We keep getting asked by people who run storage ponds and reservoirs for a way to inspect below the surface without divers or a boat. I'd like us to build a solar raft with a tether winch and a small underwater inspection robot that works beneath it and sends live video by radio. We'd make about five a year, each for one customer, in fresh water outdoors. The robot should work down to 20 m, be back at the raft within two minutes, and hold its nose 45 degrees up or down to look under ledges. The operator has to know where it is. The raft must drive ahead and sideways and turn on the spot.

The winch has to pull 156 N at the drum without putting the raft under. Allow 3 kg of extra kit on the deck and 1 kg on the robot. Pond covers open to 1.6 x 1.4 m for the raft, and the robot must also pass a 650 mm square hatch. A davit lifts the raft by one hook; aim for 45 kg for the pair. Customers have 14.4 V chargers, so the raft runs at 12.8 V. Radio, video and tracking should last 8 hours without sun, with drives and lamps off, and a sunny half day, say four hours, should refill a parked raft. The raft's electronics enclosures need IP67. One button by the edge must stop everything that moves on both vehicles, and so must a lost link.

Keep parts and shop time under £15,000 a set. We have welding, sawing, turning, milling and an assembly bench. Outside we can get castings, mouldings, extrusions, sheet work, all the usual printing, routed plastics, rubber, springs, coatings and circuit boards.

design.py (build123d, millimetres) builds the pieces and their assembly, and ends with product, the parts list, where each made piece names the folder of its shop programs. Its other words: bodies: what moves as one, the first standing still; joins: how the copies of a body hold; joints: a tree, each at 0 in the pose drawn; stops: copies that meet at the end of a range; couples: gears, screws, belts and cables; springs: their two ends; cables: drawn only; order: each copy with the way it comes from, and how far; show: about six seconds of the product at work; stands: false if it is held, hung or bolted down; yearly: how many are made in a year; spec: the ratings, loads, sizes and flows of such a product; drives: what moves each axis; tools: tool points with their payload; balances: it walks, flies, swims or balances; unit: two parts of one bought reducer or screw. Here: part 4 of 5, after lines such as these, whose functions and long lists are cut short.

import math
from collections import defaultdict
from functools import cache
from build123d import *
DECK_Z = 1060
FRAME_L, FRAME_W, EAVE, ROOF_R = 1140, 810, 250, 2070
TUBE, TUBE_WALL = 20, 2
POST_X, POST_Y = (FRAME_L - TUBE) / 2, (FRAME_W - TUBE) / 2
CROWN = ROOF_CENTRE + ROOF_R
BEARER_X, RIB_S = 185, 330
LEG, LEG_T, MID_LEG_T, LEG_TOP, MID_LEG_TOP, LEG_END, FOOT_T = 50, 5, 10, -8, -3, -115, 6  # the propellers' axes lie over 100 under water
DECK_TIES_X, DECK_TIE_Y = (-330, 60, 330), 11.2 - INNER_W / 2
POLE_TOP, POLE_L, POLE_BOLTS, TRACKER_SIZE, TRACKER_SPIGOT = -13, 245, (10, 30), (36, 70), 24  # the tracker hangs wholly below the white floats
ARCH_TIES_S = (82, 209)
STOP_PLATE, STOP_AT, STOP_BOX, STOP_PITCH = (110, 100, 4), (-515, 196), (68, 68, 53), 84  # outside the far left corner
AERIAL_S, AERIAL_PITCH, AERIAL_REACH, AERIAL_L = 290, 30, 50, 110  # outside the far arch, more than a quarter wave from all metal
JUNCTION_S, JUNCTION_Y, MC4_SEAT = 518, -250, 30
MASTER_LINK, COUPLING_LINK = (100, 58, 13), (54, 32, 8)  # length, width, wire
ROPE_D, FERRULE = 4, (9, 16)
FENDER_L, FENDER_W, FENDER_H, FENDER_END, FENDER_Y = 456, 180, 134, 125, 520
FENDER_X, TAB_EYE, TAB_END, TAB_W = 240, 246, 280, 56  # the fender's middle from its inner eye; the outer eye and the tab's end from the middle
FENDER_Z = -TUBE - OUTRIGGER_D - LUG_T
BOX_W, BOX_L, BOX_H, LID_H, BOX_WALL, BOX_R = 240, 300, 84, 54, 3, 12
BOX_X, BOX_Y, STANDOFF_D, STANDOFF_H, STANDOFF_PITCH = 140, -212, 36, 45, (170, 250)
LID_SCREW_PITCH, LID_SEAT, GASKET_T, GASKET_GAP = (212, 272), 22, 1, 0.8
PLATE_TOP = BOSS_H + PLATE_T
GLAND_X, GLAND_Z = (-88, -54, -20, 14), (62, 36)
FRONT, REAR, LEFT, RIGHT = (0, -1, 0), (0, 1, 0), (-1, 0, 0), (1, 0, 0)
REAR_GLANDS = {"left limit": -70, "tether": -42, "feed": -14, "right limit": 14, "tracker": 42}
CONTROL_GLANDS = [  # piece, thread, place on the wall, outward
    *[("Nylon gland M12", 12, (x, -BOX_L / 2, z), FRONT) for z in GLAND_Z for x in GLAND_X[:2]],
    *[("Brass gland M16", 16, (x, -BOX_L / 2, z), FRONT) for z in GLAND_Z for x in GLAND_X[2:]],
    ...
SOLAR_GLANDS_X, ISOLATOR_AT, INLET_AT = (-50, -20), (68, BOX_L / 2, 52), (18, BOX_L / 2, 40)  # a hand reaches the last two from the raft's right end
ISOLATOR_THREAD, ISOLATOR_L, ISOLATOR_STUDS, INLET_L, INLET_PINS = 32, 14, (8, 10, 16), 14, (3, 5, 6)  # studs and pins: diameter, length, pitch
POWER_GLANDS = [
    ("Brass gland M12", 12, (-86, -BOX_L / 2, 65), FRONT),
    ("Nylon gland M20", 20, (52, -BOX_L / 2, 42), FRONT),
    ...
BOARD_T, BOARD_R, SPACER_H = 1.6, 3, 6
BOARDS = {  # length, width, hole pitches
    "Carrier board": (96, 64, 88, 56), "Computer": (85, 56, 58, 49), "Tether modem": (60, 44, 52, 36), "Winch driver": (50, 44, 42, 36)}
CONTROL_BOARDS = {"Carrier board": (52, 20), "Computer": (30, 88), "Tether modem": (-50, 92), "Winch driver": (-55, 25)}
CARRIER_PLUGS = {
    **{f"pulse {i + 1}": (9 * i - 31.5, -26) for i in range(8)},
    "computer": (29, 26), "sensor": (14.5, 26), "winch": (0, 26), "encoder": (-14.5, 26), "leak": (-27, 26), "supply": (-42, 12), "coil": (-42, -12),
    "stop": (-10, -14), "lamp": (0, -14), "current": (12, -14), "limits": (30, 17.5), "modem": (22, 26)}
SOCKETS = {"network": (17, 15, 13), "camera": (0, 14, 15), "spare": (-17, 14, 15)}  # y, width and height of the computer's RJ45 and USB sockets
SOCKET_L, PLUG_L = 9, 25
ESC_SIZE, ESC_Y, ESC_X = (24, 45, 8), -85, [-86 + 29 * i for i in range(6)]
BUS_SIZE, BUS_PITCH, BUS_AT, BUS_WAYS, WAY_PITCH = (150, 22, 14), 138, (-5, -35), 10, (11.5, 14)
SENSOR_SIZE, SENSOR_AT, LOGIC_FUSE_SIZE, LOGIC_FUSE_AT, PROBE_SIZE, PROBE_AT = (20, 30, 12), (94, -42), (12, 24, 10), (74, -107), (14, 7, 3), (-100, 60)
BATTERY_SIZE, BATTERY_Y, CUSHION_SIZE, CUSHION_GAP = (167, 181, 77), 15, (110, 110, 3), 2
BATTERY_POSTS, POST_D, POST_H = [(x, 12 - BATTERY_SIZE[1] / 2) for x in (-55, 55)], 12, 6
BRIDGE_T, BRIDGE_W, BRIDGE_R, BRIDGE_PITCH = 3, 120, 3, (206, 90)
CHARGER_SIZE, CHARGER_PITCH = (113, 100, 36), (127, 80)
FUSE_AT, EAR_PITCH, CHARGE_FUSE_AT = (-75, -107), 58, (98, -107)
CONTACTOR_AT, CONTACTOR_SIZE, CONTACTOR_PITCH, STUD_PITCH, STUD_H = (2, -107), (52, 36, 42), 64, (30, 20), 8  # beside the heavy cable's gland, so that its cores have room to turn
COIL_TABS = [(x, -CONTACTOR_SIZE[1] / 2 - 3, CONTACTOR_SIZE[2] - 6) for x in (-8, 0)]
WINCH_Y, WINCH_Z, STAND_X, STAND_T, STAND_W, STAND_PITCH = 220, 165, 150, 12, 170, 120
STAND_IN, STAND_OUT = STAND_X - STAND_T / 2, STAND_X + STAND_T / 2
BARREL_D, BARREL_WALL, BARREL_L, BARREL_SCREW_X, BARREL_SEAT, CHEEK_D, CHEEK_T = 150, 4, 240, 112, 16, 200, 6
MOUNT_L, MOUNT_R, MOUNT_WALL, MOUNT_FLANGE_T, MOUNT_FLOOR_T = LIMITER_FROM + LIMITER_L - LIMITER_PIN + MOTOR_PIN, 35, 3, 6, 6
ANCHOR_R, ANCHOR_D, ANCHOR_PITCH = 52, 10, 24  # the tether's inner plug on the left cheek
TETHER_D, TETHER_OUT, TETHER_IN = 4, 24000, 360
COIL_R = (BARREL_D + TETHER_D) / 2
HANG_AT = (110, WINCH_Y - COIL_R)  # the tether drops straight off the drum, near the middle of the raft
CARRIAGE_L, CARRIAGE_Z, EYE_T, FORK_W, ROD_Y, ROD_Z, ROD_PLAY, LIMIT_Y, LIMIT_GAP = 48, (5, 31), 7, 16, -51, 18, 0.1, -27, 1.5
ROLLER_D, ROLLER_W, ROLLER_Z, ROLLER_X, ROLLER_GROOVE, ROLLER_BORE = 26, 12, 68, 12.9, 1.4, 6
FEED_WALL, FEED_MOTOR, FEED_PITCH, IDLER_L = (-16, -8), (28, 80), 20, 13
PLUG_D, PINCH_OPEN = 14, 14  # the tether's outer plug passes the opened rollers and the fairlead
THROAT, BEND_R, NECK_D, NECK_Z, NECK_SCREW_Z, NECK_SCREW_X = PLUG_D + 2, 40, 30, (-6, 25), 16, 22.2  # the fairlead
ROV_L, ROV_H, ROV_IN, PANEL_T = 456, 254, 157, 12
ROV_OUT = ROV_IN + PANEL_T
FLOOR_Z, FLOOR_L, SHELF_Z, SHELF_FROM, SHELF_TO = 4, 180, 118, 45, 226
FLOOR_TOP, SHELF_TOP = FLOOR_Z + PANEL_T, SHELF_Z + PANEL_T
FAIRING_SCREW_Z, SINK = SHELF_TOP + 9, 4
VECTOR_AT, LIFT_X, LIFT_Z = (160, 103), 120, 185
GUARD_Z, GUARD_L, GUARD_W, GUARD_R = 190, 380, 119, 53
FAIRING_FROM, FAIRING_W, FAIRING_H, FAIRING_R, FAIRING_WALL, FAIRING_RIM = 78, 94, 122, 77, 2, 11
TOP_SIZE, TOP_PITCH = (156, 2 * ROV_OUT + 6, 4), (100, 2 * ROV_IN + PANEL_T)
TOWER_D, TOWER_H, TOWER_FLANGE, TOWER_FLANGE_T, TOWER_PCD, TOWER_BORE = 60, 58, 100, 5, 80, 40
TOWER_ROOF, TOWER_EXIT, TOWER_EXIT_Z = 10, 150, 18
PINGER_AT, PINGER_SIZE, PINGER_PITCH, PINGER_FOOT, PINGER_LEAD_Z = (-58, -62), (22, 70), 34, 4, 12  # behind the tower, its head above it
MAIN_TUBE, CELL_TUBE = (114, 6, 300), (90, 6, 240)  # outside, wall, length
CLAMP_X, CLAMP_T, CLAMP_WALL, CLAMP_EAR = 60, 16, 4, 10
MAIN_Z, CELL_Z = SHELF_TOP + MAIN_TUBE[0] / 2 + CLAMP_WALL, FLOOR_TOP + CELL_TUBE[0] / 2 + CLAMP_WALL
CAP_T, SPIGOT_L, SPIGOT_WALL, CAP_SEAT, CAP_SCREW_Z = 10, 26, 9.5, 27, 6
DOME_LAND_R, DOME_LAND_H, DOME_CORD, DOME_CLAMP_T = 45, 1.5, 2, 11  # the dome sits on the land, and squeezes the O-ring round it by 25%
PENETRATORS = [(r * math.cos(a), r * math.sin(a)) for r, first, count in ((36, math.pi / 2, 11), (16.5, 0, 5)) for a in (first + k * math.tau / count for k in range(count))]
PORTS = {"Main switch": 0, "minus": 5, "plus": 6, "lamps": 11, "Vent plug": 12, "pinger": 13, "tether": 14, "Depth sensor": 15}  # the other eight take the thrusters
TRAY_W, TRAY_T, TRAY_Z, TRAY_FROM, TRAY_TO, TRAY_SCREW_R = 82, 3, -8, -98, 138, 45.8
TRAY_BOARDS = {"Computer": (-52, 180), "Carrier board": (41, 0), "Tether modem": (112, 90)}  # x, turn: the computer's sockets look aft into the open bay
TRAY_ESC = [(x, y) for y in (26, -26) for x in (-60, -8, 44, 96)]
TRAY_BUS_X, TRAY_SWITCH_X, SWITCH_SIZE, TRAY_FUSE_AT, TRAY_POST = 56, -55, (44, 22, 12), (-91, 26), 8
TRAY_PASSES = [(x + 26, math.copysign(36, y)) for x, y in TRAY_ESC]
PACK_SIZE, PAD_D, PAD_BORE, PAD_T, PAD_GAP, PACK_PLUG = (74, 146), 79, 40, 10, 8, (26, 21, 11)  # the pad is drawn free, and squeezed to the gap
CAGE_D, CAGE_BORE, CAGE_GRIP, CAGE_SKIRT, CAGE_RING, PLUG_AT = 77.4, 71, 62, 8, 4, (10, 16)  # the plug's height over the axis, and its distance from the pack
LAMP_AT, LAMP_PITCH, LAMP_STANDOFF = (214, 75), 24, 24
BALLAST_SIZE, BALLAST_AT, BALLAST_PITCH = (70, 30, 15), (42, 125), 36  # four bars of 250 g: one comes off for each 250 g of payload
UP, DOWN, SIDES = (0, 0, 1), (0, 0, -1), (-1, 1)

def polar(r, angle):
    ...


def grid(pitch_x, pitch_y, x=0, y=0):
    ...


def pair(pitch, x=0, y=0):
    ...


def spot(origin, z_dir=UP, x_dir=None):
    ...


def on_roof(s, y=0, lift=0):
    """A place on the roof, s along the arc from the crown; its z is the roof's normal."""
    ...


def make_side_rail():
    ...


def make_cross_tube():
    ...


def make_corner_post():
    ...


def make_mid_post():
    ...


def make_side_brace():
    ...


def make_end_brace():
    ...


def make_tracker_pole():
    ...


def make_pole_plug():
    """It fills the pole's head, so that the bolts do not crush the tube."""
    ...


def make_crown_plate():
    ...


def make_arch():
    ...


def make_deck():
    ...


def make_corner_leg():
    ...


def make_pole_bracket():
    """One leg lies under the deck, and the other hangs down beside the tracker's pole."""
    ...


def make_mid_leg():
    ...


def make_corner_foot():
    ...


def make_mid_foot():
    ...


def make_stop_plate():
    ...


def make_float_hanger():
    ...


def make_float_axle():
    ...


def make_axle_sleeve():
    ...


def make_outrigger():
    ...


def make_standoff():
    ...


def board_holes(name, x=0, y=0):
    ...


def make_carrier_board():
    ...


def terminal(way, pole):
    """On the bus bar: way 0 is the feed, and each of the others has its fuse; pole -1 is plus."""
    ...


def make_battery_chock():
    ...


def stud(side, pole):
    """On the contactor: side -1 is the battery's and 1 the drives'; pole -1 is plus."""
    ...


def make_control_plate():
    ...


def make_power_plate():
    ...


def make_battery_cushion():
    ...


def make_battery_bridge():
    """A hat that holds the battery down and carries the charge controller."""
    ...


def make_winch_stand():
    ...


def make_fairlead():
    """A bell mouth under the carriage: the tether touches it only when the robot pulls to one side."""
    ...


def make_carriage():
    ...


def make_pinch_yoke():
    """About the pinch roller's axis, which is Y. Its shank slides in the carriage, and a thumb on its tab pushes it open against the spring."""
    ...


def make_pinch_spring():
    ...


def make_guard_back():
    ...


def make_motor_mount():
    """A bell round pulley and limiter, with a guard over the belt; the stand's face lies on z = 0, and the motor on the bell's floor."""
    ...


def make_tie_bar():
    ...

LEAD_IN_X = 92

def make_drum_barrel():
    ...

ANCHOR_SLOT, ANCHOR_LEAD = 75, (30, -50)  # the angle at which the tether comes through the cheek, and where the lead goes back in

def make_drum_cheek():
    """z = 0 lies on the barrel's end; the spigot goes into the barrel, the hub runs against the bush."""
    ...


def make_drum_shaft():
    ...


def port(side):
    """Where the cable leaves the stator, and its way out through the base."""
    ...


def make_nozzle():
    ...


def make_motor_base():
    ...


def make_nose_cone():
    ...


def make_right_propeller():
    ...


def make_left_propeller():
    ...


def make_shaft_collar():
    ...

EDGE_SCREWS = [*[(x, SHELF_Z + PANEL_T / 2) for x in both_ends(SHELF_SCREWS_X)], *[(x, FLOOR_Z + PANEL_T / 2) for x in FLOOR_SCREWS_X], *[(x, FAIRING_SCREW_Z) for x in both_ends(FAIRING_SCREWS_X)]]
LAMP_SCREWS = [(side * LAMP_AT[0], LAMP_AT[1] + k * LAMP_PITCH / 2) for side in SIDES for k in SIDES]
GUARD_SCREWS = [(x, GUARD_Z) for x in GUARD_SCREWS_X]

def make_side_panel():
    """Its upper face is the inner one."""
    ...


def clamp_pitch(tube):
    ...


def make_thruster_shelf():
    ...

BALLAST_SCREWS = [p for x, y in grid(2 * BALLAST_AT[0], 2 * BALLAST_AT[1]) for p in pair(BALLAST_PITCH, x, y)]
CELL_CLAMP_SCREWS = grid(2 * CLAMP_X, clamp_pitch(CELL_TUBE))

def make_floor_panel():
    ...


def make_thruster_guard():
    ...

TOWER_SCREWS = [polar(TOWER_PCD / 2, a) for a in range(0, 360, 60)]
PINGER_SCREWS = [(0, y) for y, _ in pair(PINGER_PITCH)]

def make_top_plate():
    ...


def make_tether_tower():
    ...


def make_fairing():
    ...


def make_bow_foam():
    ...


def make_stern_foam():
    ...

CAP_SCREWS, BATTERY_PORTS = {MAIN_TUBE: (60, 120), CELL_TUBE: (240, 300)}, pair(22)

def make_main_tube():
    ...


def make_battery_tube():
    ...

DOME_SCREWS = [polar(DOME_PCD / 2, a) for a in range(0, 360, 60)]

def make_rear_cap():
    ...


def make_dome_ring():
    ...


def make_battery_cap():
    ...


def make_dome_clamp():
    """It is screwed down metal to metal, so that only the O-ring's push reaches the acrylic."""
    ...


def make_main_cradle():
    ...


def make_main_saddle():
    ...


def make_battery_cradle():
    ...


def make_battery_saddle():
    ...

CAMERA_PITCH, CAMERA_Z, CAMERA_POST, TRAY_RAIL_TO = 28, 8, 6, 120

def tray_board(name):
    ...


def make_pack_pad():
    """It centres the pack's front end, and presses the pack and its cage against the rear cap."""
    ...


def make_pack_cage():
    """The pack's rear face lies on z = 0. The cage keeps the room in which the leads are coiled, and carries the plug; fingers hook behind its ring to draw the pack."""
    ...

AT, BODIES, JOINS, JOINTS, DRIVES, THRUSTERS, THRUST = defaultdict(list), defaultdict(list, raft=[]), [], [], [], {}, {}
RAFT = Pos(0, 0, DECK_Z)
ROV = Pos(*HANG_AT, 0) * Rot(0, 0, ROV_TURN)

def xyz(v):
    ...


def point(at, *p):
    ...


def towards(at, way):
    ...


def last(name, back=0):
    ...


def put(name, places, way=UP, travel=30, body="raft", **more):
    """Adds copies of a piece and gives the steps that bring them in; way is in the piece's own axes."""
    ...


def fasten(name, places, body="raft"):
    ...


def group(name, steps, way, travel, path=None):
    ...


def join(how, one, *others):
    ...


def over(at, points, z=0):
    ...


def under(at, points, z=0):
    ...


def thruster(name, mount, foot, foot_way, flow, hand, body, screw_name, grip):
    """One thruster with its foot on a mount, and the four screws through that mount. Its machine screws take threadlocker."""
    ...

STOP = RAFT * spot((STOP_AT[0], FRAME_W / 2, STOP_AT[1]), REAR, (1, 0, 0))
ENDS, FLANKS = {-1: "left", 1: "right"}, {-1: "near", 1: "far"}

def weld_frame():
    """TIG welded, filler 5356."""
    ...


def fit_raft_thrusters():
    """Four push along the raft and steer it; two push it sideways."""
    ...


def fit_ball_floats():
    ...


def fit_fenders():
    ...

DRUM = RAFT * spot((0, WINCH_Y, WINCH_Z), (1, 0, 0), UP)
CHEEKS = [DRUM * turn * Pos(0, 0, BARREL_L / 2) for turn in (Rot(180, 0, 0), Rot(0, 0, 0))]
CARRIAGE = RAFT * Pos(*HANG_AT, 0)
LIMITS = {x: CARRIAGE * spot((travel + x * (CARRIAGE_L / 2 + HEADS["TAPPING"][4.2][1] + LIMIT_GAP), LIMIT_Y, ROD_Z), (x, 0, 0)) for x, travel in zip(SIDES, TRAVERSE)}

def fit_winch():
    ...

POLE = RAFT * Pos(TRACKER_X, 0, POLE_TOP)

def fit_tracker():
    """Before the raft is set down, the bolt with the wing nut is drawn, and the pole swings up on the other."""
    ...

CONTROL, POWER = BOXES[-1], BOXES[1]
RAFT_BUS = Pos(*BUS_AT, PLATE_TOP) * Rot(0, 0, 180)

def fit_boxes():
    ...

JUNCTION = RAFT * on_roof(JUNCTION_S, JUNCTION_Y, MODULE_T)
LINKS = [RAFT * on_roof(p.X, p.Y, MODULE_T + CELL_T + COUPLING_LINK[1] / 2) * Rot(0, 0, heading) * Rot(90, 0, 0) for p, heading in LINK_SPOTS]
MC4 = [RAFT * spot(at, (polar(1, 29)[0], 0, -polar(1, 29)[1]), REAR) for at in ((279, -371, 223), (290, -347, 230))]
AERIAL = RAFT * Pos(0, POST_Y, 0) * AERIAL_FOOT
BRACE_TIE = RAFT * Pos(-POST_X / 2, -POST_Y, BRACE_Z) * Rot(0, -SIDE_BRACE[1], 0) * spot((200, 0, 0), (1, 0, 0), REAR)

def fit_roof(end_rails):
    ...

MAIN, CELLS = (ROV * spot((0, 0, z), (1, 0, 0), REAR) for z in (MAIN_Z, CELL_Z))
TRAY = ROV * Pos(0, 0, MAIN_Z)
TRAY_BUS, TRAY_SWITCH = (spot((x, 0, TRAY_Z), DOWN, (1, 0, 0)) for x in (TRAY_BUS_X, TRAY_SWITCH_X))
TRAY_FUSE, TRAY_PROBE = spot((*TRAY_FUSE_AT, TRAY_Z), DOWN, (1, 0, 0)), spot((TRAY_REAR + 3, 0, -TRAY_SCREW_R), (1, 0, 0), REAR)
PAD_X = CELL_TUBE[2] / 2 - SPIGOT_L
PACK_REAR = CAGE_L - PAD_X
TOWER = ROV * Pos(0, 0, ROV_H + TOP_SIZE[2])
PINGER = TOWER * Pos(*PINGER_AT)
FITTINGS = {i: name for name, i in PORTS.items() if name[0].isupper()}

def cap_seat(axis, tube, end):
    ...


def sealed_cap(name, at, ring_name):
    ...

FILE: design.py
def cap_screws(at, tube):
    return fasten("Button screw M3x8", [at * spot((*polar(tube[0] / 2, a), CAP_SCREW_Z), (*polar(1, a), 0)) for a in CAP_SCREWS[tube]], "robot")


def clamps(axis, tube, name):
    steps = []
    for x in SIDES:
        at = axis * Pos(0, 0, x * CLAMP_X)
        steps += put(name + " cradle", at, FRONT, tube[0], "robot") + put(name + " saddle", at, REAR, tube[0], "robot")
        steps += fasten("Tapping screw 4.2x25", [at * spot((u, CLAMP_EAR, 0), REAR) for u, _ in pair(clamp_pitch(tube))], "robot")
        join("clamp", name + " tube-1", last(name + " cradle"), last(name + " saddle"))
    return steps


def build_main_housing():
    tray = put("Tray", TRAY, body="robot")
    for name in TRAY_BOARDS:
        tray += put(name, TRAY * tray_board(name), body="robot") + fasten("Tapping screw 2.9x9.5", over(TRAY * tray_board(name), board_holes(name), BOARD_T), "robot")
    tray += put("Speed controller", [TRAY * spot((x, y, TRAY_Z), DOWN, REAR) for x, y in TRAY_ESC], body="robot")
    join("glue", "Tray-1", *[last("Speed controller", i) for i in range(len(TRAY_ESC))])  # foam tape
    for name, at, pitch in (("Bus bar", TRAY_BUS, BUS_PITCH), ("Drive switch", TRAY_SWITCH, EAR_PITCH)):
        tray += put(name, TRAY * at, body="robot") + fasten("Tapping screw 4.2x13", over(TRAY * at, pair(pitch), 3), "robot")
    for name, at in (("Logic fuse", TRAY_FUSE), ("Leak probe", TRAY_PROBE)):
        tray += put(name, TRAY * at, UP, 15, "robot")
        join("glue", last(name), "Tray-1")  # foam tape
    camera = TRAY * spot((TRAY_TO + CAMERA_POST, 0, CAMERA_Z), (1, 0, 0), REAR)
    tray += put("Camera", camera, body="robot") + fasten("Tapping screw 2.9x9.5", over(camera, pair(CAMERA_PITCH), BOARD_T), "robot")
    rear, front = cap_seat(MAIN, MAIN_TUBE, -1), cap_seat(MAIN, MAIN_TUBE, 1)
    steps = sealed_cap("Rear cap", rear, "Main O ring")
    for i, at in enumerate(under(rear, PENETRATORS, -CAP_T)):
        steps += put(FITTINGS.get(i, "Penetrator"), at, UP, 14, "robot")
    steps += group("tray", tray, towards(MAIN, UP), 20) + fasten("Screw M3x8", over(rear, pair(2 * TRAY_SCREW_R), SPIGOT_L + 3), "robot")
    steps += put("Main tube", MAIN, UP, MAIN_TUBE[2] + 25, "robot") + cap_screws(rear, MAIN_TUBE)
    steps += group("dome ring", sealed_cap("Dome ring", front, "Main O ring"), towards(MAIN, UP), 50) + cap_screws(front, MAIN_TUBE)
    face = front * spot((0, 0, -CAP_T), DOWN, (1, 0, 0))
    steps += put("Dome O ring", face * Pos(0, 0, DOME_LAND_H / 2), UP, 20, "robot") + put("Dome", face * Pos(0, 0, DOME_LAND_H), UP, 20, "robot") + put("Dome clamp", face, UP, 60, "robot")
    return steps + fasten("Screw M3x16", over(face, DOME_SCREWS, DOME_CLAMP_T), "robot")


def build_battery_housing():
    """To charge the pack, the rear cap is prised off and drawn back on its coiled leads; the pack comes out by its cage, and is unplugged in the open."""
    cage = CELLS * spot((0, 0, PACK_REAR), DOWN, LEFT)
    pack = put("Battery pack", CELLS * Pos(0, 0, PACK_REAR + PACK_SIZE[1] / 2), body="robot") + put("Pack pad", CELLS * Pos(0, 0, PAD_X - (PAD_GAP + PAD_T) / 2), body="robot") + put("Pack cage", cage, body="robot")
    join("glue", "Battery pack-1", "Pack pad-1", "Pack cage-1")  # self-adhesive; taped
    pack += put("Pack plug", cage * Pos(0, *PLUG_AT), RIGHT, CAGE_D, "robot")
    steps = put("Battery tube", CELLS, body="robot") + group("pack", pack, towards(CELLS, DOWN), CELL_TUBE[2])
    join("press", "Battery tube-1", "Pack pad-1")
    join("press", "Pack plug-1", "Pack cage-1")
    for end, fittings in ((-1, ("Penetrator", "Penetrator")), (1, ("Vent plug", "Relief valve"))):
        at = cap_seat(CELLS, CELL_TUBE, end)
        cap = sealed_cap("Battery cap", at, "Battery O ring")
        for name, seat in zip(fittings, under(at, BATTERY_PORTS, -CAP_T)):
            cap += put(name, seat, UP, 14, "robot")
        steps += group(f"battery cap {end + 2}", cap, towards(at, DOWN), 30) + cap_screws(at, CELL_TUBE)
    return steps


BOWS, BEAMS = {1: "bow", -1: "stern"}, {1: "port", -1: "starboard"}


def build_robot():
    upper = build_main_housing() + clamps(MAIN, MAIN_TUBE, "Main")
    for x in SIDES:
        at = ROV * Rot(0, 0, 90 - 90 * x) * Pos(0, 0, SHELF_Z)
        shelf = put("Thruster shelf", at, body="robot")
        for y in SIDES:
            shelf += thruster(f"{BOWS[x]} {BEAMS[y]} propeller", ROV, (x * VECTOR_AT[0], y * VECTOR_AT[1], SHELF_Z), UP, (-x, y, 0), x, "robot", "Screw M3x12", PANEL_T - SINK)
        upper += group(BOWS[x] + " shelf", shelf, DOWN, 30) + fasten("Tapping screw 4.2x25", under(at, [(CLAMP_X, y) for y, _ in pair(clamp_pitch(MAIN_TUBE))]), "robot")
    floor = ROV * Pos(0, 0, FLOOR_Z)
    lower = build_battery_housing() + clamps(CELLS, CELL_TUBE, "Battery") + put("Floor panel", floor, DOWN, 30, "robot") + fasten("Tapping screw 4.2x25", under(floor, CELL_CLAMP_SCREWS), "robot")
    lower += put("Ballast", over(ROV, grid(2 * BALLAST_AT[0], 2 * BALLAST_AT[1]), FLOOR_TOP + BALLAST_SIZE[2] / 2), body="robot")
    lower += fasten("Button screw M4x20", under(floor, BALLAST_SCREWS), "robot")
    panels, sides = {}, {}
    for y in SIDES:
        half = ROV * Rot(0, 0, 90 - 90 * y)
        at = panels[y] = half * spot((0, ROV_OUT, 0), FRONT, (1, 0, 0))
        side = put("Side panel", at, body="robot")
        for x in SIDES:
            side += thruster(f"{BOWS[x]} {BEAMS[y]} lift propeller", ROV, (x * LIFT_X, y * ROV_OUT, LIFT_Z), (0, -y, 0), DOWN, x * y, "robot", "Screw M3x12", PANEL_T - SINK)
        side += put("Thruster guard", half * Pos(0, ROV_OUT, GUARD_Z - PANEL_T / 2), REAR, 110, "robot") + fasten("Tapping screw 4.2x25", over(at, GUARD_SCREWS, PANEL_T - SINK), "robot")
        side += put("Lamp", ROV * spot((LAMP_AT[0], y * ROV_OUT, LAMP_AT[1]), (0, y, 0), (1, 0, 0)), body="robot")
        sides[y] = side + fasten("Screw M3x12", over(at, [p for p in LAMP_SCREWS if p[0] * y > 0], PANEL_T - SINK), "robot")
    edge_screws = lambda y, name, z: fasten(name, under(panels[y], [p for p in EDGE_SCREWS if (p[1] == FAIRING_SCREW_Z) == z]), "robot")
    steps = sides[1] + group("battery deck", lower, towards(ROV, FRONT), 30) + group("main deck", upper, UP, 260) + edge_screws(1, "Tapping screw 4.2x25", False)
    steps += group("starboard side", sides[-1], towards(ROV, FRONT), 30) + edge_screws(-1, "Tapping screw 4.2x25", False)
    for x in SIDES:
        for y in SIDES:
            at = ROV * Pos(x * FAIRING_FROM, y * (ROV_IN - FAIRING_W / 2), SHELF_TOP) * Rot(0, 0, 90 - 90 * x)
            block = BOWS[x].title() + " foam"
            buoy = put("Fairing", at, body="robot") + put(block, at * spot((FAIRING_WALL, 0, FAIRING_H - FAIRING_WALL), FRONT, RIGHT), FRONT, FAIRING_H, "robot")
            join("glue", last(block), last("Fairing"))
            steps += group(f"{BOWS[x]} {BEAMS[y]} fairing", buoy, UP, 130)
    for y in SIDES:
        steps += edge_screws(y, "Tapping screw 4.2x22", True)
    steps += put("Top plate", ROV * Pos(0, 0, ROV_H), body="robot") + fasten("Tapping screw 4.2x22", over(TOWER, grid(*TOP_PITCH)), "robot")
    tower = put("Tether tower", TOWER, body="robot") + put("Tether socket", TOWER * Pos(0, 0, TOWER_H), UP, 17, "robot")
    tower += put("Gland nut M12", under(TOWER, [(0, 0)], TOWER_H - TOWER_ROOF), UP, TOWER_H, "robot")
    steps += group("tower", tower, UP, 30) + fasten("Screw M3x10", over(TOWER, TOWER_SCREWS, TOWER_FLANGE_T), "robot")
    steps += put("Pinger", PINGER, body="robot") + fasten("Screw M3x8", over(PINGER, PINGER_SCREWS, PINGER_FOOT), "robot")
    return group("robot", steps, FRONT, 1000) + thread_tether()


def thread_tether():
    """The tether's outer plug comes off the drum, between the opened rollers and down through the fairlead to the tower."""
    plug = TOWER * Pos(0, 0, TOWER_H)
    rise = DECK_Z + CARRIAGE_Z[1] - plug.position.Z
    opened = {copy: [-PINCH_OPEN, 0, 0] for copy in BODIES["yoke"] + BODIES["pinch"]}
    return put("Tether grip", plug, body="robot", path=[[0, 0, rise], [-PLUG_D / 2, 0, 4], [0, 0, ROLLER_Z - CARRIAGE_Z[1] + ROLLER_D], [0, -60, 0]], aside=opened)


FRAME_STEPS, END_RAILS = weld_frame()
ORDER = FRAME_STEPS + fit_raft_thrusters() + fit_ball_floats() + fit_winch() + fit_tracker() + fit_boxes() + fit_fenders() + fit_roof(END_RAILS) + build_robot()


# ================================================================ cables
def way_through(body, corners, radius):
    """Straight runs between corners, joined by round bends."""
    corners = [Vector(c) for c in corners]
    runs = [b - a for a, b in zip(corners, corners[1:])]
    cuts = [0, *(radius * math.tan(math.radians(u.get_angle(v)) / 2) for u, v in zip(runs, runs[1:])), 0]
    room = [min(1, run.length / (a + b)) if a + b else 1 for run, a, b in zip(runs, cuts, cuts[1:])]
    stops = [(corners[0], runs[0])]
    for i in range(1, len(runs)):
        cut = cuts[i] * min(room[i - 1], room[i])
        stops += [(corners[i] - runs[i - 1].normalized() * cut, runs[i - 1]), (corners[i] + runs[i].normalized() * cut, runs[i])]
    stops.append((corners[-1], runs[-1]))
    return [[body, xyz(p), xyz(d.normalized())] for i, (p, d) in enumerate(stops) if i == 0 or (p - stops[i - 1][0]).length > 0.5]


def cable(d, corners, finish="black rubber", body="raft", radius=0):
    return {"d": d, "finish": finish, "through": way_through(body, corners, radius or 3.2 * d)}


POWER_PAIR, SIGNAL_PAIR, FOUR_CORES = ("red", "black"), ("white", "black"), ("red", "black", "white", "yellow")


def cores(d, corners, colours, body="raft", across=None):
    """Single cores side by side."""
    across = across or (corners[-1] - corners[0]).cross(Vector(UP)).normalized()
    return [cable(d, [c + across * (i - (len(colours) - 1) / 2) * (d + 0.1) for c in corners], colour + " rubber", body) for i, colour in enumerate(colours)]


def along(at, *corners):
    return [point(at, c) for c in corners]


def hop(at, a, b, z):
    """A lead that rises from a to the height z and drops onto b."""
    return along(at, a, (*a[:2], z), (*b[:2], z), b)


def motor_lead(name, towards_point, run=55):
    """From a thruster's stator out through the port that looks toward that point."""
    at = THRUSTERS[name]
    ports = [along(at, start, start + way * run) for start, way in map(port, SIDES)]
    return min(ports, key=lambda p: (p[1] - towards_point).length)


def plug(name, board=Pos(*CONTROL_BOARDS["Carrier board"], PLATE_TOP + SPACER_H)):
    return tuple(point(board, *CARRIER_PLUGS[name], BOARD_T + 0.5))


def beside(p, x=0, y=0):
    return p[0] + x, p[1] + y, p[2]


def on(at, *p):
    return tuple(point(at, *p))


def socket_lead(computer, name, d):
    """From inside one of the computer's sockets, straight out for the plug's length, to the first corner."""
    (y, _, height), edge = SOCKETS[name], BOARDS["Computer"][0] / 2
    return [on(computer, x, y, BOARD_T + height / 2) for x in (edge - SOCKET_L + 2, edge + PLUG_L + 3.2 * d)]


YELLOW, FEED_D, PHASE_D, PATCH_D = "#c8d22a rubber", 3.2, 2.4, 3.6  # 2.5 mm2 and 1.5 mm2 silicone cores; a slim patch lead
THREE_CORES, DROP_Y = FOUR_CORES[:3], -FRAME_W / 2 - 6
COMPUTER, MODEM, DRIVER = (Pos(*CONTROL_BOARDS[name], PLATE_TOP + SPACER_H) for name in ("Computer", "Tether modem", "Winch driver"))


def raft_way(way, pole):
    return on(RAFT_BUS, *terminal(way, pole))


def raft_thruster_cables():
    cables, wall, lane_z, esc_top = [], -BOX_L / 2, -26.5, PLATE_TOP + ESC_SIZE[2]
    entries, ways = [(x, z) for x in GLAND_X[:3] for z in GLAND_Z[::-1]], (9, 8, 7, 4, 2, 1)
    for i, (x, kind) in enumerate((x, kind) for x in SIDES for kind in ("near", "sway", "far")):
        (gx, gz), lane, rail_x, rail_z = entries[i], DECK_TIE_Y - 6.1 * x * (i % 3 - 1) - 0.5, x * (POST_X + (3.5 if kind == "sway" else -3.5)), -TUBE - 3.5
        name = f"{ENDS[x]} sway propeller" if kind == "sway" else f"{kind} {ENDS[x]} propeller"
        to_rail = [(rail_x, -335, rail_z), (rail_x, lane, rail_z)]
        end = {"near": [(x * 640, -335, -62), (x * 595, -335, -40), (x * 550, -340, -38), (x * 515, lane, -32)],
               "sway": [(rail_x, -55, rail_z), *to_rail],
               "far": [(x * 640, 335, -62), (x * 600, 345, -40), (rail_x, 348, rail_z - 1), (rail_x, 320, rail_z), *to_rail]}[kind]
        foot_x = gx - BOX_X + (8 if gz == GLAND_Z[0] else -8)
        corners = motor_lead(name, point(RAFT, 0, 0, 0)) + along(RAFT, *end, (x * 450, lane, rail_z), (x * 310, lane, rail_z), *[(200, lane, lane_z), (150, lane, lane_z), (DECK_TIES_X[1], lane, rail_z)] * (x > 0),
                                                                 (foot_x + 40 * x, lane, lane_z), (foot_x, DROP_Y, lane_z - 3), (gx - BOX_X, DROP_Y, STANDOFF_H + gz))
        cables.append(cable(6, corners + along(CONTROL, (gx, wall + 24, gz), (ESC_X[i], ESC_Y - 8, esc_top + 2))))
        for pole, colour in zip(SIDES, POWER_PAIR):
            cables.append(cable(FEED_D, hop(CONTROL, (ESC_X[i] + 4 * pole, ESC_Y + 18, esc_top), raft_way(ways[i], pole), 45 - 2 * pole), colour + " rubber"))
        cables += cores(1.3, hop(CONTROL, (ESC_X[i] + 9, ESC_Y + 12, esc_top), plug(f"pulse {i + 1}"), 50 + 1.5 * (i % 2)), SIGNAL_PAIR)
    return cables

def raft_power_cables():
    wall, (fx, fy), (sx, sy) = -BOX_L / 2, FUSE_AT, SENSOR_AT
    cables, face_y = [], BATTERY_Y - CHARGER_SIZE[1] / 2
    for i, (x, y) in enumerate(zip(SOLAR_GLANDS_X, (-9, 9))):
        cables.append(cable(5, along(JUNCTION, (32, y, 9), (85, y, 9)) + along(RAFT, (604, -295 + 14 * i, 160), (535, -362 + 14 * i, 146), (430, -366 + 16 * i, 148 + 4 * i)) + along(MC4[i], (0, 0, 80), (0, 0, MC4_SEAT)), radius=60))
        cables.append(cable(5, along(MC4[i], (0, 0, -MC4_SEAT), (0, 0, -85)) + along(RAFT, (175 + 15 * i, -300, 280), (BOX_X + x, -5, 270)) + along(POWER, (x, -5 - BOX_Y, 60), (x, 124, 60), (x, 124, 112), (x, BATTERY_Y + CHARGER_SIZE[1] / 2, 112)), radius=22))
    plus, minus = ((x, BATTERY_Y + y, PLATE_TOP + BATTERY_SIZE[2] + POST_H) for x, y in BATTERY_POSTS)
    case = Pos(*CONTACTOR_AT, PLATE_TOP)
    fuse = {k: (fx + k * 15, fy, PLATE_TOP + 26) for k in SIDES}
    plus_in, minus_in, plus_out, minus_out = (on(case, *stud(side, pole)) for side in SIDES for pole in SIDES)
    logic, charge, sensor = ({k: (x, y + k * size[1] / 4, PLATE_TOP + size[2] + 2) for k in SIDES} for (x, y), size in ((LOGIC_FUSE_AT, LOGIC_FUSE_SIZE), (CHARGE_FUSE_AT, LOGIC_FUSE_SIZE), (SENSOR_AT, SENSOR_SIZE)))
    live, switched = (beside(ISOLATOR_AT, x, GASKET_GAP - ISOLATOR_L - ISOLATOR_STUDS[1]) for x, _ in pair(ISOLATOR_STUDS[2]))
    inlet = {k: (INLET_AT[0], INLET_AT[1] + GASKET_GAP - INLET_L - INLET_PINS[1], INLET_AT[2] + k * INLET_PINS[2] / 2) for k in SIDES}
    (hx, _, hz), (cx, _, cz), (tx, _, tz) = CONTROL_GLANDS[8][2], POWER_GLANDS[1][2], POWER_GLANDS[0][2]
    heavy, thin, out, fork, stop = (hx, wall + 20, hz), (tx, wall + 12, tz), (cx, wall + 12, cz), (6, -25, 58), (-30, 0, 68)  # where the cables' cores part
    coil, (ex, ey, ez) = plug("coil"), CONTROL_GLANDS[10][2]
    side_x, back_y, front_y = BRIDGE_PITCH[0] / 2, live[1] - 16, wall + 20  # the ways beside, behind and in front of the battery
    thin_core = lambda colour, level, *corners: cable(1.5, along(POWER, (tx, thin[1], tz + level), (tx, front_y, tz + level), (corners[0][0], front_y, tz + level), *corners), colour + " rubber")
    return cables + [
        cable(5, hop(POWER, plus, fuse[-1], plus[2] + 28), "red rubber"),
        cable(5, along(POWER, fuse[1], (*fuse[1][:2], 78), (-side_x, -82, 78), (-side_x, back_y, 70), (live[0], back_y, live[2]), live), "red rubber"),
        cable(5, along(POWER, switched, (switched[0], back_y, switched[2]), (side_x, back_y + 2, 70), (side_x, -112, 70), (side_x, plus_in[1], 104), (*plus_in[:2], 104), plus_in), "red rubber"),
        cable(5, hop(POWER, minus, minus_in, minus[2] + 28)),
        *[cable(5, along(POWER, beside(out, 2.6 * pole), (cx + 2.6 * pole, end[1], cz), (cx + 2.6 * pole, end[1], 86), (*end[:2], 86), end), colour + " rubber")
          for pole, end, colour in zip(SIDES, (plus_out, minus_out), POWER_PAIR)],
        cable(5, along(POWER, (-32, face_y, 112), (-32, -75, 112), (fuse[1][0] + 8, fy + 2, 112), (fuse[1][0] + 8, fy + 2, 62), beside(fuse[1], 2)), "red rubber"),
        cable(5, along(POWER, (-16, face_y, 112), (minus_in[0] - 6, minus_in[1] + 5, 112), beside(minus_in, -2, 2))),
        cable(FEED_D, along(POWER, inlet[-1], (inlet[-1][0], back_y + 6, inlet[-1][2]), (side_x - 5, back_y + 6, 37), (side_x - 5, charge[1][1], 40), charge[1]), "red rubber"),
        cable(FEED_D, along(POWER, charge[-1], (*charge[-1][:2], 60), (charge[-1][0] - 8, -126, 116), (fuse[1][0] + 4, -120, 116), beside(fuse[1], 1, -2)), "red rubber"),
        cable(FEED_D, along(POWER, inlet[1], (inlet[1][0], back_y + 6, inlet[1][2]), (side_x - 5, back_y + 6, 44), (side_x - 5, -86, 47), (80, -86, 96), (minus_in[0] + 8, -88, 96), beside(minus_in, 2, 2))),
        cable(FEED_D, along(POWER, beside(plus_in, 2, 2), (plus_in[0] + 9, -108, 95), (logic[1][0], -107, 95), logic[1]), "red rubber"),
        thin_core("red", 2.4, (*logic[-1][:2], tz + 2.4), logic[-1]),
        thin_core("black", 0.8, (-34, minus_in[1], tz - 1), (minus_in[0] - 4, minus_in[1], tz - 1)),
        *[thin_core(colour, level, on(case, *tab)) for colour, level, tab in zip(FOUR_CORES[2:], (-2.4, -0.8), COIL_TABS)],
        cable(5, along(POWER, thin) + along(RAFT, (BOX_X + tx, DROP_Y, STANDOFF_H + tz), (45, DROP_Y - 10, -10), (-120, DROP_Y - 10, -10)) + along(CONTROL, (GLAND_X[3], DROP_Y - BOX_Y, GLAND_Z[1]), (GLAND_X[3], -115, GLAND_Z[1]), (14, -75, fork[2]), fork)),
        cable(11, along(POWER, out, (cx, wall - 66, cz)) + along(RAFT, (160, DROP_Y - 1, 0), (-120, DROP_Y - 1, 0)) + along(CONTROL, (hx, wall - 66, hz), heavy)),
        cable(5, along(CONTROL, beside(heavy, 2.6), beside(heavy, 2.6, 14), (sx, -85, 50), (*sensor[-1][:2], 50), sensor[-1]), "red rubber"),
        cable(5, hop(CONTROL, sensor[1], raft_way(0, -1), 50), "red rubber"),
        cable(5, along(CONTROL, beside(heavy, -2.6), beside(heavy, -2.6, 14), (hx + 16, -90, 57), (*raft_way(0, 1)[:2], 57), raft_way(0, 1))),
        *[cable(FEED_D, hop(CONTROL, raft_way(10, k), on(DRIVER, 20, 5 * k, BOARD_T + 11), 56 + 2 * k), colour + " rubber") for k, colour in zip(SIDES, POWER_PAIR)],
        *cores(1.5, along(CONTROL, fork, (4, 0, 55), (*plug("supply")[:2], 55), plug("supply")), POWER_PAIR),
        cable(5, along(STOP, (STOP_BOX[0] / 2, 0, STOP_PLATE[2] + 14), (95, 0, STOP_PLATE[2] + 14)) + along(RAFT, (-400, 340, 190), (-335, 310, 90), (-330, 290, 2.5), (-300, 0, 2.5), (-305, BOX_Y + ey, 40))
              + along(CONTROL, (ex - 45, ey, ez), (ex + 30, ey, ez), (ex + 30, stop[1], stop[2]), stop)),
        cable(1.5, along(CONTROL, beside(coil, 0, -1.25), (coil[0], coil[1] - 1.25, 50), (-10, 0, stop[2]), stop), "red rubber"),
        cable(1.5, along(CONTROL, stop, (-16, -2, stop[2] - 1), (4, -10, fork[2] + 1), fork), "white rubber"),
        cable(1.5, along(CONTROL, fork, (14, -5, fork[2]), (coil[0] + 2, coil[1] + 1.25, 50), beside(coil, 0, 1.25)), "yellow rubber"),
        *cores(1.2, along(CONTROL, stop, (*plug("stop")[:2], stop[2]), plug("stop")), SIGNAL_PAIR),
    ]


def raft_signal_cables():
    gland_z = CONTROL_GLANDS[11][2][2]
    inward = lambda name, y=BOX_L / 2 - 24: along(CONTROL, (REAR_GLANDS[name], BOX_L / 2 + 44, gland_z), (REAR_GLANDS[name], y, gland_z))
    header = lambda y: on(DRIVER, -20, y, BOARD_T + 9)
    network, usb, side = socket_lead(COMPUTER, "network", PATCH_D), socket_lead(COMPUTER, "camera", 4.2), CONTROL_GLANDS[9][2]
    motor_x, inside = -STAND_OUT - MOUNT_L - 34, TUBE / 2 + 3.5
    arch = [point(RAFT * on_roof(s, inside - POST_Y, -TUBE / 2), 0, 0, 0) for s in (RIB_S - inside, *reversed(ARCH_TIES_S), 20)]
    cables = [
        cable(5, along(AERIAL, (0, AERIAL_REACH - 7, -29), (0, -40, -29)) + along(RAFT * on_roof(RIB_S - inside, 300, -TUBE / 2), (0, 0, 0)) + arch + along(RAFT, (-30, -379, CROWN - 12), (-35, -378, 262))
              + along(BRACE_TIE, (0, -13.5, 28), (0, -13.5, -18)) + along(RAFT, (-130, DROP_Y + 5, 197), (-139, DROP_Y, 170), (-138, DROP_Y - 2, 142)) + along(CONTROL, (GLAND_X[3], DROP_Y - BOX_Y, GLAND_Z[0]), (GLAND_X[3], -100, GLAND_Z[0]), (22, -60, 76), on(COMPUTER, -5, -2, 54), on(COMPUTER, -5, -2, BOARD_T + 9))),
        cable(8, along(CONTROL, on(DRIVER, 0, -10, BOARD_T + 19), (-70, side[1], side[2])) + along(RAFT, (-415, BOX_Y + side[1], STANDOFF_H + side[2]), (-420, -200, 205), (-405, -50, 190), (motor_x - 80, WINCH_Y - 70, 75), (motor_x - 30, WINCH_Y - 36, 60)), radius=110),
        cable(6, along(RAFT, (STAND_OUT + 30, WINCH_Y, WINCH_Z), (230, WINCH_Y, WINCH_Z), (230, 228, 70), (255, 242, 5), (315, 242, 5), (335, 240, 70), (340, 160, 75), (290, 30, 3), (-120, 35, 3), (-182, 10, 40))
              + inward("tether", 116) + along(CONTROL, on(MODEM, -24, 5, BOARD_T + 31), on(MODEM, -24, 5, BOARD_T + 10)), radius=22),
        cable(4.2, along(POLE, (-inside, 0, -POLE_L), (-inside, 0, -60)) + along(RAFT, (350, -30, -60), (385, -52, -52), (425, -50, -40), (415, -52, 10), (356, -45, 55), (285, -36, 68), (215, -34, 40), (60, -34, 50), (-30, -18, 95)) + inward("tracker")
              + along(CONTROL, (*usb[1][:2], gland_z + 4), *reversed(usb)), radius=30),
        *cores(1.2, hop(CONTROL, plug("winch"), header(7), 45), FOUR_CORES),
        *cores(1.2, hop(CONTROL, plug("encoder"), header(0), 48), FOUR_CORES),
        *cores(1.3, hop(CONTROL, plug("pulse 7"), header(-7), 52), SIGNAL_PAIR),
        *cores(1.2, hop(CONTROL, plug("current"), (SENSOR_AT[0] + 7, SENSOR_AT[1], PLATE_TOP + SENSOR_SIZE[2]), 56), THREE_CORES),
        *cores(1.2, hop(CONTROL, plug("leak"), (*PROBE_AT, PLATE_TOP + PROBE_SIZE[2]), 42), SIGNAL_PAIR),
        *cores(1.2, hop(CONTROL, plug("computer"), on(COMPUTER, 0, 23, BOARD_T + 8), 46), FOUR_CORES),
        *cores(1.5, hop(CONTROL, plug("modem"), on(MODEM, -24, -5, BOARD_T + 10), 43), POWER_PAIR),
        cable(PATCH_D, along(CONTROL, *network, (*network[1][:2], 68), on(MODEM, 22, 0, 46), on(MODEM, 22, 0, BOARD_T + 8)), "blue rubber"),
    ]
    for x in SIDES:
        run = [(-225, 40, 1.8)] if x < 0 else [(215, 22, 1.8), (-95, 22, 1.8), (-126, 0, 40)]
        end = beside(plug("limits"), 2 * x)
        cables.append(cable(3.6, along(LIMITS[x], (0, 0, 46), (0, 0, 80)) + along(RAFT, *run) + inward(ENDS[x] + " limit") + along(CONTROL, (end[0], 60, 62 - 2 * x), (*end[:2], 62 - 2 * x), end)))
    # The feed motor's cable lies in a loose bight on the deck, which follows the carriage
    tail = ROLLER_X, FEED_WALL[0] - FEED_MOTOR[1], ROLLER_Z
    bight = way_through("raft", along(CONTROL, on(DRIVER, 0, 8, BOARD_T + 16), on(DRIVER, 0, 8, 34)) + inward("feed")[::-1] + along(RAFT, (-140, -12, 2), (0, -12, 2)), 13)
    bight += way_through("carriage", along(CARRIAGE, (tail[0] - 50, -12 - HANG_AT[1], 2), (tail[0], -12 - HANG_AT[1], 2), beside(tail, 0, -35), tail), 13)
    # Drum. The tether's end comes through the left cheek to the coupling; a lead goes on through barrel and shaft to the slip ring
    (hole_x, hole_y), anchor_x, anchor_z = ANCHOR_LEAD, ANCHOR_R - 4, CHEEK_T + ANCHOR_D / 2
    return cables + [
        {"d": 4, "finish": "black rubber", "through": bight},
        cable(TETHER_D, along(CHEEKS[0], (*polar(COIL_R + 1, ANCHOR_SLOT + 22), -3), (*polar(COIL_R + 4, ANCHOR_SLOT + 8), -2), (*polar(COIL_R + 4, ANCHOR_SLOT - 10), anchor_z), (anchor_x, 52, anchor_z), (anchor_x, 26, anchor_z)), YELLOW, "drum"),
        cable(3.2, along(CHEEKS[0], (anchor_x, -26, anchor_z), (anchor_x, -36, anchor_z), (hole_x + 4, hole_y + 1, anchor_z), (hole_x - 8, hole_y + 2, -14)) + along(DRUM, (0, 30, LEAD_IN_X - 22), (0, 0, LEAD_IN_X + 8), (0, 0, STAND_OUT - 10)), body="drum"),
    ]


def raft_ropes():
    # The sling's legs end in eyes round the two mid posts, which are left out
    ropes = [[(-30, -170, 395), (50, -200, 450), (185, -330, 420), (205, -440, 300), (120, -425, 228), (40, -412, 240), (0, -406.9, 262)],
             [(-90, 10, 339), (25, 70, 338), (130, 260, 338), (195, 440, 345), (110, 440, 270), (0, 406.9, 262)],
             [(-330, -130, 315), (-410, -40, 300), (-330, 80, 316), (-130, 330, 338), (-75, 432, 340), (-40, 425, 270), (0, 406.9, 250)],
             [(-215, -300, 335), (-40, -215, 342), (90, -300, 338), (70, -425, 340), (25, -425, 290), (0, -406.9, 275)]]
    cables = [{"d": ROPE_D, "finish": "light grey", "through": way_through("raft", along(at, (COUPLING_LINK[0] / 2, 0, 0), (COUPLING_LINK[0] / 2 + FERRULE[1], 0, 0)), 0)[:1]
               + way_through("raft", along(at, (COUPLING_LINK[0] / 2 + FERRULE[1], 0, 0), (COUPLING_LINK[0] / 2 + 36, 0, 0)) + along(RAFT, *rope), 120)} for at, rope in zip(LINKS, ropes)]
    eye, leg_x, leg_y = (FENDER_X + TAB_END - 10, FENDER_Y), FRAME_L / 2 + LEG_T + 3, FRAME_W / 2 + LEG_T + 3
    lashing = [eye, (leg_x, leg_y), (leg_x, leg_y - LEG - 8), (leg_x - 14, leg_y - LEG - 8), (leg_x - LEG - 8, leg_y - 14), eye]
    lashing = [(*eye, FENDER_Z), *[(*p, FENDER_Z - 12) for p in lashing], (*eye, FENDER_Z)]  # a safety cord from each fender's tab round the corner leg
    return cables + [cable(2, along(RAFT, *[(x * u, y * v, z) for u, v, z in lashing])) for x in SIDES for y in SIDES]


def robot_cables():
    cables, loop_x, cap_x, lane_z, bay_x = [], -228, -MAIN_TUBE[2] / 2, 102, TRAY_FROM - 4
    aft = lambda i, x=loop_x: [(x, PENETRATORS[i][0], MAIN_Z + PENETRATORS[i][1]), (cap_x + 2, PENETRATORS[i][0], MAIN_Z + PENETRATORS[i][1])]
    inward = lambda i, run=18: [(cap_x + 2, *PENETRATORS[i]), (cap_x + 2 + run, *PENETRATORS[i])]
    way = lambda number, pole: on(TRAY_BUS, *terminal(number, pole))
    esc_z, low, abeam = TRAY_Z - ESC_SIZE[2], way(0, 1)[2] - 11, towards(ROV, REAR)
    board, modem, computer = (tray_board(name) for name in ("Carrier board", "Tether modem", "Computer"))
    for k, (y, ports) in enumerate(((1, (7, 8, 9, 10)), (-1, (4, 3, 2, 1)))):
        for j, i in enumerate(ports):
            x, lift, lane = (-1, 1)[j % 2], j > 1, y * (33 + 6.2 * j)
            name, rise = f"{BOWS[x]} {BEAMS[y]}{' lift' * lift} propeller", loop_x - 4 * j
            corners = motor_lead(name, point(ROV, 0, 0, SHELF_Z), 50 if lift else 45)
            if lift:
                corners += along(ROV, (x * 45, y * 190, 232), (x * 18, y * 180, 216), (x * 15, y * 105, 216), (x * 15, y * 85, lane_z), (-45, lane, lane_z), (rise, lane, lane_z))
            else:
                corners += along(ROV, (120, lane, lane_z + 4), (rise, lane, lane_z + 4)) if x > 0 else along(ROV, (-200, y * 22, 118), (rise, y * 22, 122))
            cables.append(cable(6, corners + along(ROV, *aft(i, rise)), body="robot"))
            (ex, ey), gap, phase_y = TRAY_ESC[4 * k + j], TRAY_PASSES[4 * k + j], y * (24 + 3.2 * j)
            for step, colour in ((-2.5, "blue"), (0, "green"), (2.5, "white")):
                run = [(u, v, w + step) for u, v, w in (*inward(i, 12), (bay_x - 14, 0.85 * phase_y, (PENETRATORS[i][1] - 45) / 3), (bay_x + 2, phase_y, esc_z - 14))]
                cables.append(cable(PHASE_D, along(TRAY, *run, (ex - 12 - step, phase_y, run[-1][2]), (ex - 12 - step, phase_y, esc_z)), colour + " rubber", "robot"))
            for pole, colour in zip(SIDES, POWER_PAIR):
                cables.append(cable(FEED_D, hop(TRAY, (ex + 10 + 3 * pole, y * 18, esc_z), way((1, 3, 7, 5)[j] + k, pole), low - 1.7 * (1 + pole * y)), colour + " rubber", "robot"))
            pulse = hop(TRAY, (ex + 16, gap[1], esc_z), (*gap, TRAY_Z), esc_z - 5)[:-1] + hop(TRAY, (*gap, TRAY_Z), plug(f"pulse {4 * k + j + 1}", board), 22 + 1.4 * j + 5.6 * (1 - k))[1:]
            cables += cores(1.3, pulse, SIGNAL_PAIR, "robot", abeam)
    lamp_x, lamp_y, lamp_z, lamps = LAMP_AT[0] - 42, ROV_OUT + LAMP_STANDOFF, LAMP_AT[1], PORTS["lamps"]
    lamp_way = [(lamp_x, lamp_y, lamp_z), (146, lamp_y, lamp_z), (126, ROV_OUT + 11, 114), (62, ROV_OUT + 11, 114), (29, ROV_OUT + 11, 100), (29, 100, 100)]  # round the top of the jet
    link_way = [(lamp_x + 12, lamp_y, lamp_z + 10), (156, lamp_y, lamp_z + 10), (138, ROV_OUT + 5, 114), (68, ROV_OUT + 5, 114), (36, ROV_OUT + 5, 100), (36, 100, 100), (36, 55, 122)]
    cables.append(cable(5, along(ROV, *lamp_way, (22, 56, 111), (-50, 26, 114), (-150, 16, 114), (loop_x + 4, 16, 114), *aft(lamps, loop_x + 4)), body="robot"))
    cables.append(cable(5, along(ROV, *link_way, *[(x, -y, z) for x, y, z in (link_way[-1], *reversed(lamp_way))]), body="robot"))
    switch_in, switch_out = (on(TRAY_SWITCH, x, 0, SWITCH_SIZE[2] + 3) for x, _ in pair(24))
    plug_x, plug_y = PACK_REAR - PLUG_AT[1], PACK_PLUG[0] / 2
    coils = {  # from the plug: each core has a turn of slack, so that the cap comes 100 clear of the tube
        -1: [(0, -39, PLUG_AT[0] - 2.7), (-11, -20, -30), (-11, 25, -25), (-7, 23, 37), (-19, -22, 15), (-32, BATTERY_PORTS[1][0], 0)],
        1: [(0, -39, PLUG_AT[0] + 2.7), (4, -25, -24), (4, 20, -23), (-11, 18, 12), (-11, -27, 23), (-35, BATTERY_PORTS[0][0], 0)]}
    for pole, port_name, end, colour in zip(SIDES, ("plus", "minus"), (switch_in, way(0, 1)), POWER_PAIR):
        i, z, y, rise, pack = PORTS[port_name], coils[pole][0][2], coils[pole][-1][1], -215, ROV * Pos(0, 0, CELL_Z)
        outside = along(pack * Pos(plug_x, 0), (0, -plug_y, z), *coils[pole]) + along(pack, (rise, y, 0)) + along(ROV, aft(i, rise)[0])
        inside = along(TRAY, inward(i)[1], (bay_x, end[1], low - 6), (*end[:2], low - 6), end)
        cables += [cable(5, along(pack, (PACK_REAR, plug_y + 15, z), (plug_x, plug_y + 15, z), (plug_x, plug_y, z)), colour + " rubber", "robot"), cable(5, outside + inside, colour + " rubber", "robot")]
        cables.append(cable(1.5, along(TRAY, *inward(lamps, 12), (bay_x, 13 + pole, low + 5), (way(9, pole)[0] - 10, 13 + pole, low + 5), (*way(9, pole)[:2], low + 5), way(9, pole)), colour + " rubber", "robot"))
    fuse_in, fuse_out = (on(TRAY_FUSE, 0, k * LOGIC_FUSE_SIZE[1] / 4, LOGIC_FUSE_SIZE[2] + 2) for k in (1, -1))
    (knob, off_cap), supply = inward(PORTS["Main switch"], 9), plug("supply", board)
    over_edge = lambda start, y, end, z: hop(TRAY, start, (bay_x, y, 0), low + 7)[:-1] + hop(TRAY, (bay_x, y, 0), end, z)[1:]
    from_cap = lambda name, y, z, end: along(TRAY, *inward(PORTS[name], 7), (bay_x - 24, y, z), (end[0] - 10, y, z), (*end[:2], z), end)
    network, usb, camera_x = socket_lead(computer, "network", PATCH_D), socket_lead(computer, "camera", PATCH_D), TRAY_TO + CAMERA_POST + 6
    cables += [
        cable(5, hop(TRAY, switch_out, way(0, -1), low - 6), "red rubber", "robot"),
        cable(FEED_D, hop(TRAY, beside(switch_in, -1, 4), fuse_in, low + 1), "red rubber", "robot"),
        cable(1.5, along(TRAY, fuse_out, (*fuse_out[:2], low + 10), (bay_x - 6, fuse_out[1], low + 10), (off_cap[0], 24, 18), beside(off_cap, 0, 1), beside(knob, 0, 1)), "red rubber", "robot"),
        cable(1.5, along(TRAY, beside(knob, 0, -1), (bay_x - 14, -1, knob[2]), (supply[0], supply[1] - 1, knob[2] - 4), beside(supply, 0, -1)), "red rubber", "robot"),
        cable(1.5, over_edge(beside(way(0, 1), -3), -9, beside(supply, 0, 1), 26), body="robot"),
        *cores(1.2, over_edge(on(TRAY_SWITCH, -4, 7, SWITCH_SIZE[2]), -30, plug("coil", board), 21), SIGNAL_PAIR, "robot", abeam),
        *cores(1.2, over_edge(on(TRAY_SWITCH, 4, 7, SWITCH_SIZE[2]), -34, plug("current", board), 24), SIGNAL_PAIR, "robot", abeam),
        *cores(1, along(TRAY, on(TRAY_PROBE, 4, 2, PROBE_SIZE[2]), on(TRAY_PROBE, 4, 2, 12), (bay_x - 8, 36, -14), (bay_x - 8, 33, 19), (plug("leak", board)[0] - 10, 31, 19), (*plug("leak", board)[:2], 19), plug("leak", board)), SIGNAL_PAIR, "robot", abeam),
        cable(1.2, from_cap("lamps", 22, 24, plug("lamp", board)), "yellow rubber", "robot"),
        *cores(1, from_cap("Depth sensor", -8, 30, plug("sensor", board)), FOUR_CORES, "robot", abeam),
        cable(4.2, along(PINGER, (-PINGER_SIZE[0] / 2 - 8, 0, PINGER_LEAD_Z), (-60, 0, PINGER_LEAD_Z)) + along(ROV, (-205, -40, 262), (loop_x - 22, -20, 240), *aft(PORTS["pinger"], loop_x - 22)), body="robot", radius=20),
        *cores(1.2, from_cap("pinger", -20, 27, plug("limits", board)), POWER_PAIR, "robot", abeam),
        *cores(1.2, from_cap("tether", -31, 17, on(modem, -24, -4, BOARD_T + 10))[:-3] + hop(TRAY, (92, -31, 17), on(modem, -24, -4, BOARD_T + 10), 24)[1:], SIGNAL_PAIR, "robot", abeam),
        *cores(1.2, hop(TRAY, plug("computer", board), on(computer, 0, 23, BOARD_T + 8), 20), FOUR_CORES, "robot"),
        *cores(1.2, hop(TRAY, plug("winch", board), on(modem, -24, 4, BOARD_T + 10), 23), POWER_PAIR, "robot"),
        cable(PATCH_D, along(TRAY, *network, (network[1][0], -14, 35), (bay_x, -12, 37), on(modem, 22, 0, 33), on(modem, 22, 0, BOARD_T + 8)), "blue rubber", "robot"),
        cable(PATCH_D, along(TRAY, *usb, (usb[1][0], 10, 35), (60, 22, 40), (TRAY_TO - 30, 0, 30), (camera_x, 0, 30), (camera_x, 0, CAMERA_Z + 8)), body="robot"),
    ]
    coil = [(205 + x, y, 26 - 3 * i / 2) for i, (x, y) in enumerate(polar(46, -90 * q) for q in range(8))]
    lead = along(TOWER, (0, 0, TOWER_H - 15), (0, 0, TOWER_EXIT_Z), (*polar(100, TOWER_EXIT), TOWER_EXIT_Z))
    lead += along(ROV, (-95, 160, 276), (-10, 200, 272), (150, 172, 268), (225, 130, 245), (250, 95, 170), (255, 55, 45), *coil, (150, 40, 22), (100, 82, 22), (-90, 82, 22), (-140, 56, 22), (loop_x - 30, 56, 24), (loop_x - 30, 56, 125), *aft(PORTS["tether"], loop_x - 30))
    tether = way_through("carriage", along(CARRIAGE, (0, 0, WINCH_Z), (0, 0, NECK_Z[0])), 0) + way_through("robot", along(TOWER, (0, 0, TOWER_H + 24), (0, 0, TOWER_H + 11)), 0)
    return cables + [cable(TETHER_D, lead, YELLOW, "robot", 40), {"d": TETHER_D, "finish": YELLOW, "through": tether}]


def copies(name, piece):
    return [at * piece for at in AT[name]]


if __name__ == "__main__":
    assembly = Compound(children=[
        *copies("Deck", make_deck()),  # Deck
        *copies("Side rail", make_side_rail()),  # Side rail
        *copies("Cross tube", make_cross_tube()),  # Cross tube
        *copies("Corner post", make_corner_post()),  # Corner post
        *copies("Mid post", make_mid_post()),  # Mid post
        *copies("Side brace", make_side_brace()),  # Side brace
        *copies("End brace", make_end_brace()),  # End brace
        *copies("Arch", make_arch()),  # Arch
        *copies("Crown plate", make_crown_plate()),  # Crown plate
        *copies("Stop plate", make_stop_plate()),  # Stop plate
        *copies("Corner leg", make_corner_leg()),  # Corner leg
        *copies("Mid leg", make_mid_leg()),  # Mid leg
        *copies("Corner foot", make_corner_foot()),  # Corner foot
        *copies("Mid foot", make_mid_foot()),  # Mid foot
        *copies("Pole bracket", make_pole_bracket()),  # Pole bracket
        *copies("Tracker pole", make_tracker_pole()),  # Tracker pole
        *copies("Pole plug", make_pole_plug()),  # Pole plug
        *copies("Float hanger", make_float_hanger()),  # Float hanger
        *copies("Float axle", make_float_axle()),  # Float axle
        *copies("Axle sleeve", make_axle_sleeve()),  # Axle sleeve
        *copies("Outrigger", make_outrigger()),  # Outrigger
        *copies("Standoff", make_standoff()),  # Standoff
        *copies("Control plate", make_control_plate()),  # Control plate
        *copies("Power plate", make_power_plate()),  # Power plate
        *copies("Battery bridge", make_battery_bridge()),  # Battery bridge
        *copies("Battery cushion", make_battery_cushion()),  # Battery cushion
        *copies("Battery chock", make_battery_chock()),  # Battery chock
        *copies("Carrier board", make_carrier_board()),  # Carrier board
        *copies("Winch stand", make_winch_stand()),  # Winch stand
        *copies("Fairlead", make_fairlead()),  # Fairlead
        *copies("Carriage", make_carriage()),  # Carriage
        *copies("Pinch yoke", make_pinch_yoke()),  # Pinch yoke
        *copies("Pinch spring", make_pinch_spring()),  # Pinch spring
        *copies("Motor mount", make_motor_mount()),  # Motor mount
        *copies("Guard back", make_guard_back()),  # Guard back
        *copies("Tie bar", make_tie_bar()),  # Tie bar
        *copies("Drum barrel", make_drum_barrel()),  # Drum barrel
        *copies("Drum cheek", make_drum_cheek()),  # Drum cheek
        *copies("Drum shaft", make_drum_shaft()),  # Drum shaft
        *copies("Nozzle", make_nozzle()),  # Nozzle
        *copies("Motor base", make_motor_base()),  # Motor base
        *copies("Nose cone", make_nose_cone()),  # Nose cone
        *copies("Right propeller", make_right_propeller()),  # Right propeller
        *copies("Left propeller", make_left_propeller()),  # Left propeller
        *copies("Shaft collar", make_shaft_collar()),  # Shaft collar
        *copies("Side panel", make_side_panel()),  # Side panel
        *copies("Thruster shelf", make_thruster_shelf()),  # Thruster shelf

        *copies("Floor panel", make_floor_panel()),  # Floor panel
        *copies("Thruster guard", make_thruster_guard()),  # Thruster guard
        *copies("Top plate", make_top_plate()),  # Top plate
        *copies("Tether tower", make_tether_tower()),  # Tether tower
        *copies("Fairing", make_fairing()),  # Fairing
        *copies("Bow foam", make_bow_foam()),  # Bow foam
        *copies("Stern foam", make_stern_foam()),  # Stern foam
        *copies("Main tube", make_main_tube()),  # Main tube
        *copies("Battery tube", make_battery_tube()),  # Battery tube
        *copies("Rear cap", make_rear_cap()),  # Rear cap
        *copies("Dome ring", make_dome_ring()),  # Dome ring
        *copies("Battery cap", make_battery_cap()),  # Battery cap
        *copies("Dome clamp", make_dome_clamp()),  # Dome clamp
        *copies("Pack pad", make_pack_pad()),  # Pack pad
        *copies("Pack cage", make_pack_cage()),  # Pack cage
        *copies("Main cradle", make_main_cradle()),  # Main cradle
        *copies("Main saddle", make_main_saddle()),  # Main saddle
        *copies("Battery cradle", make_battery_cradle()),  # Battery cradle
        *copies("Battery saddle", make_battery_saddle()),  # Battery saddle
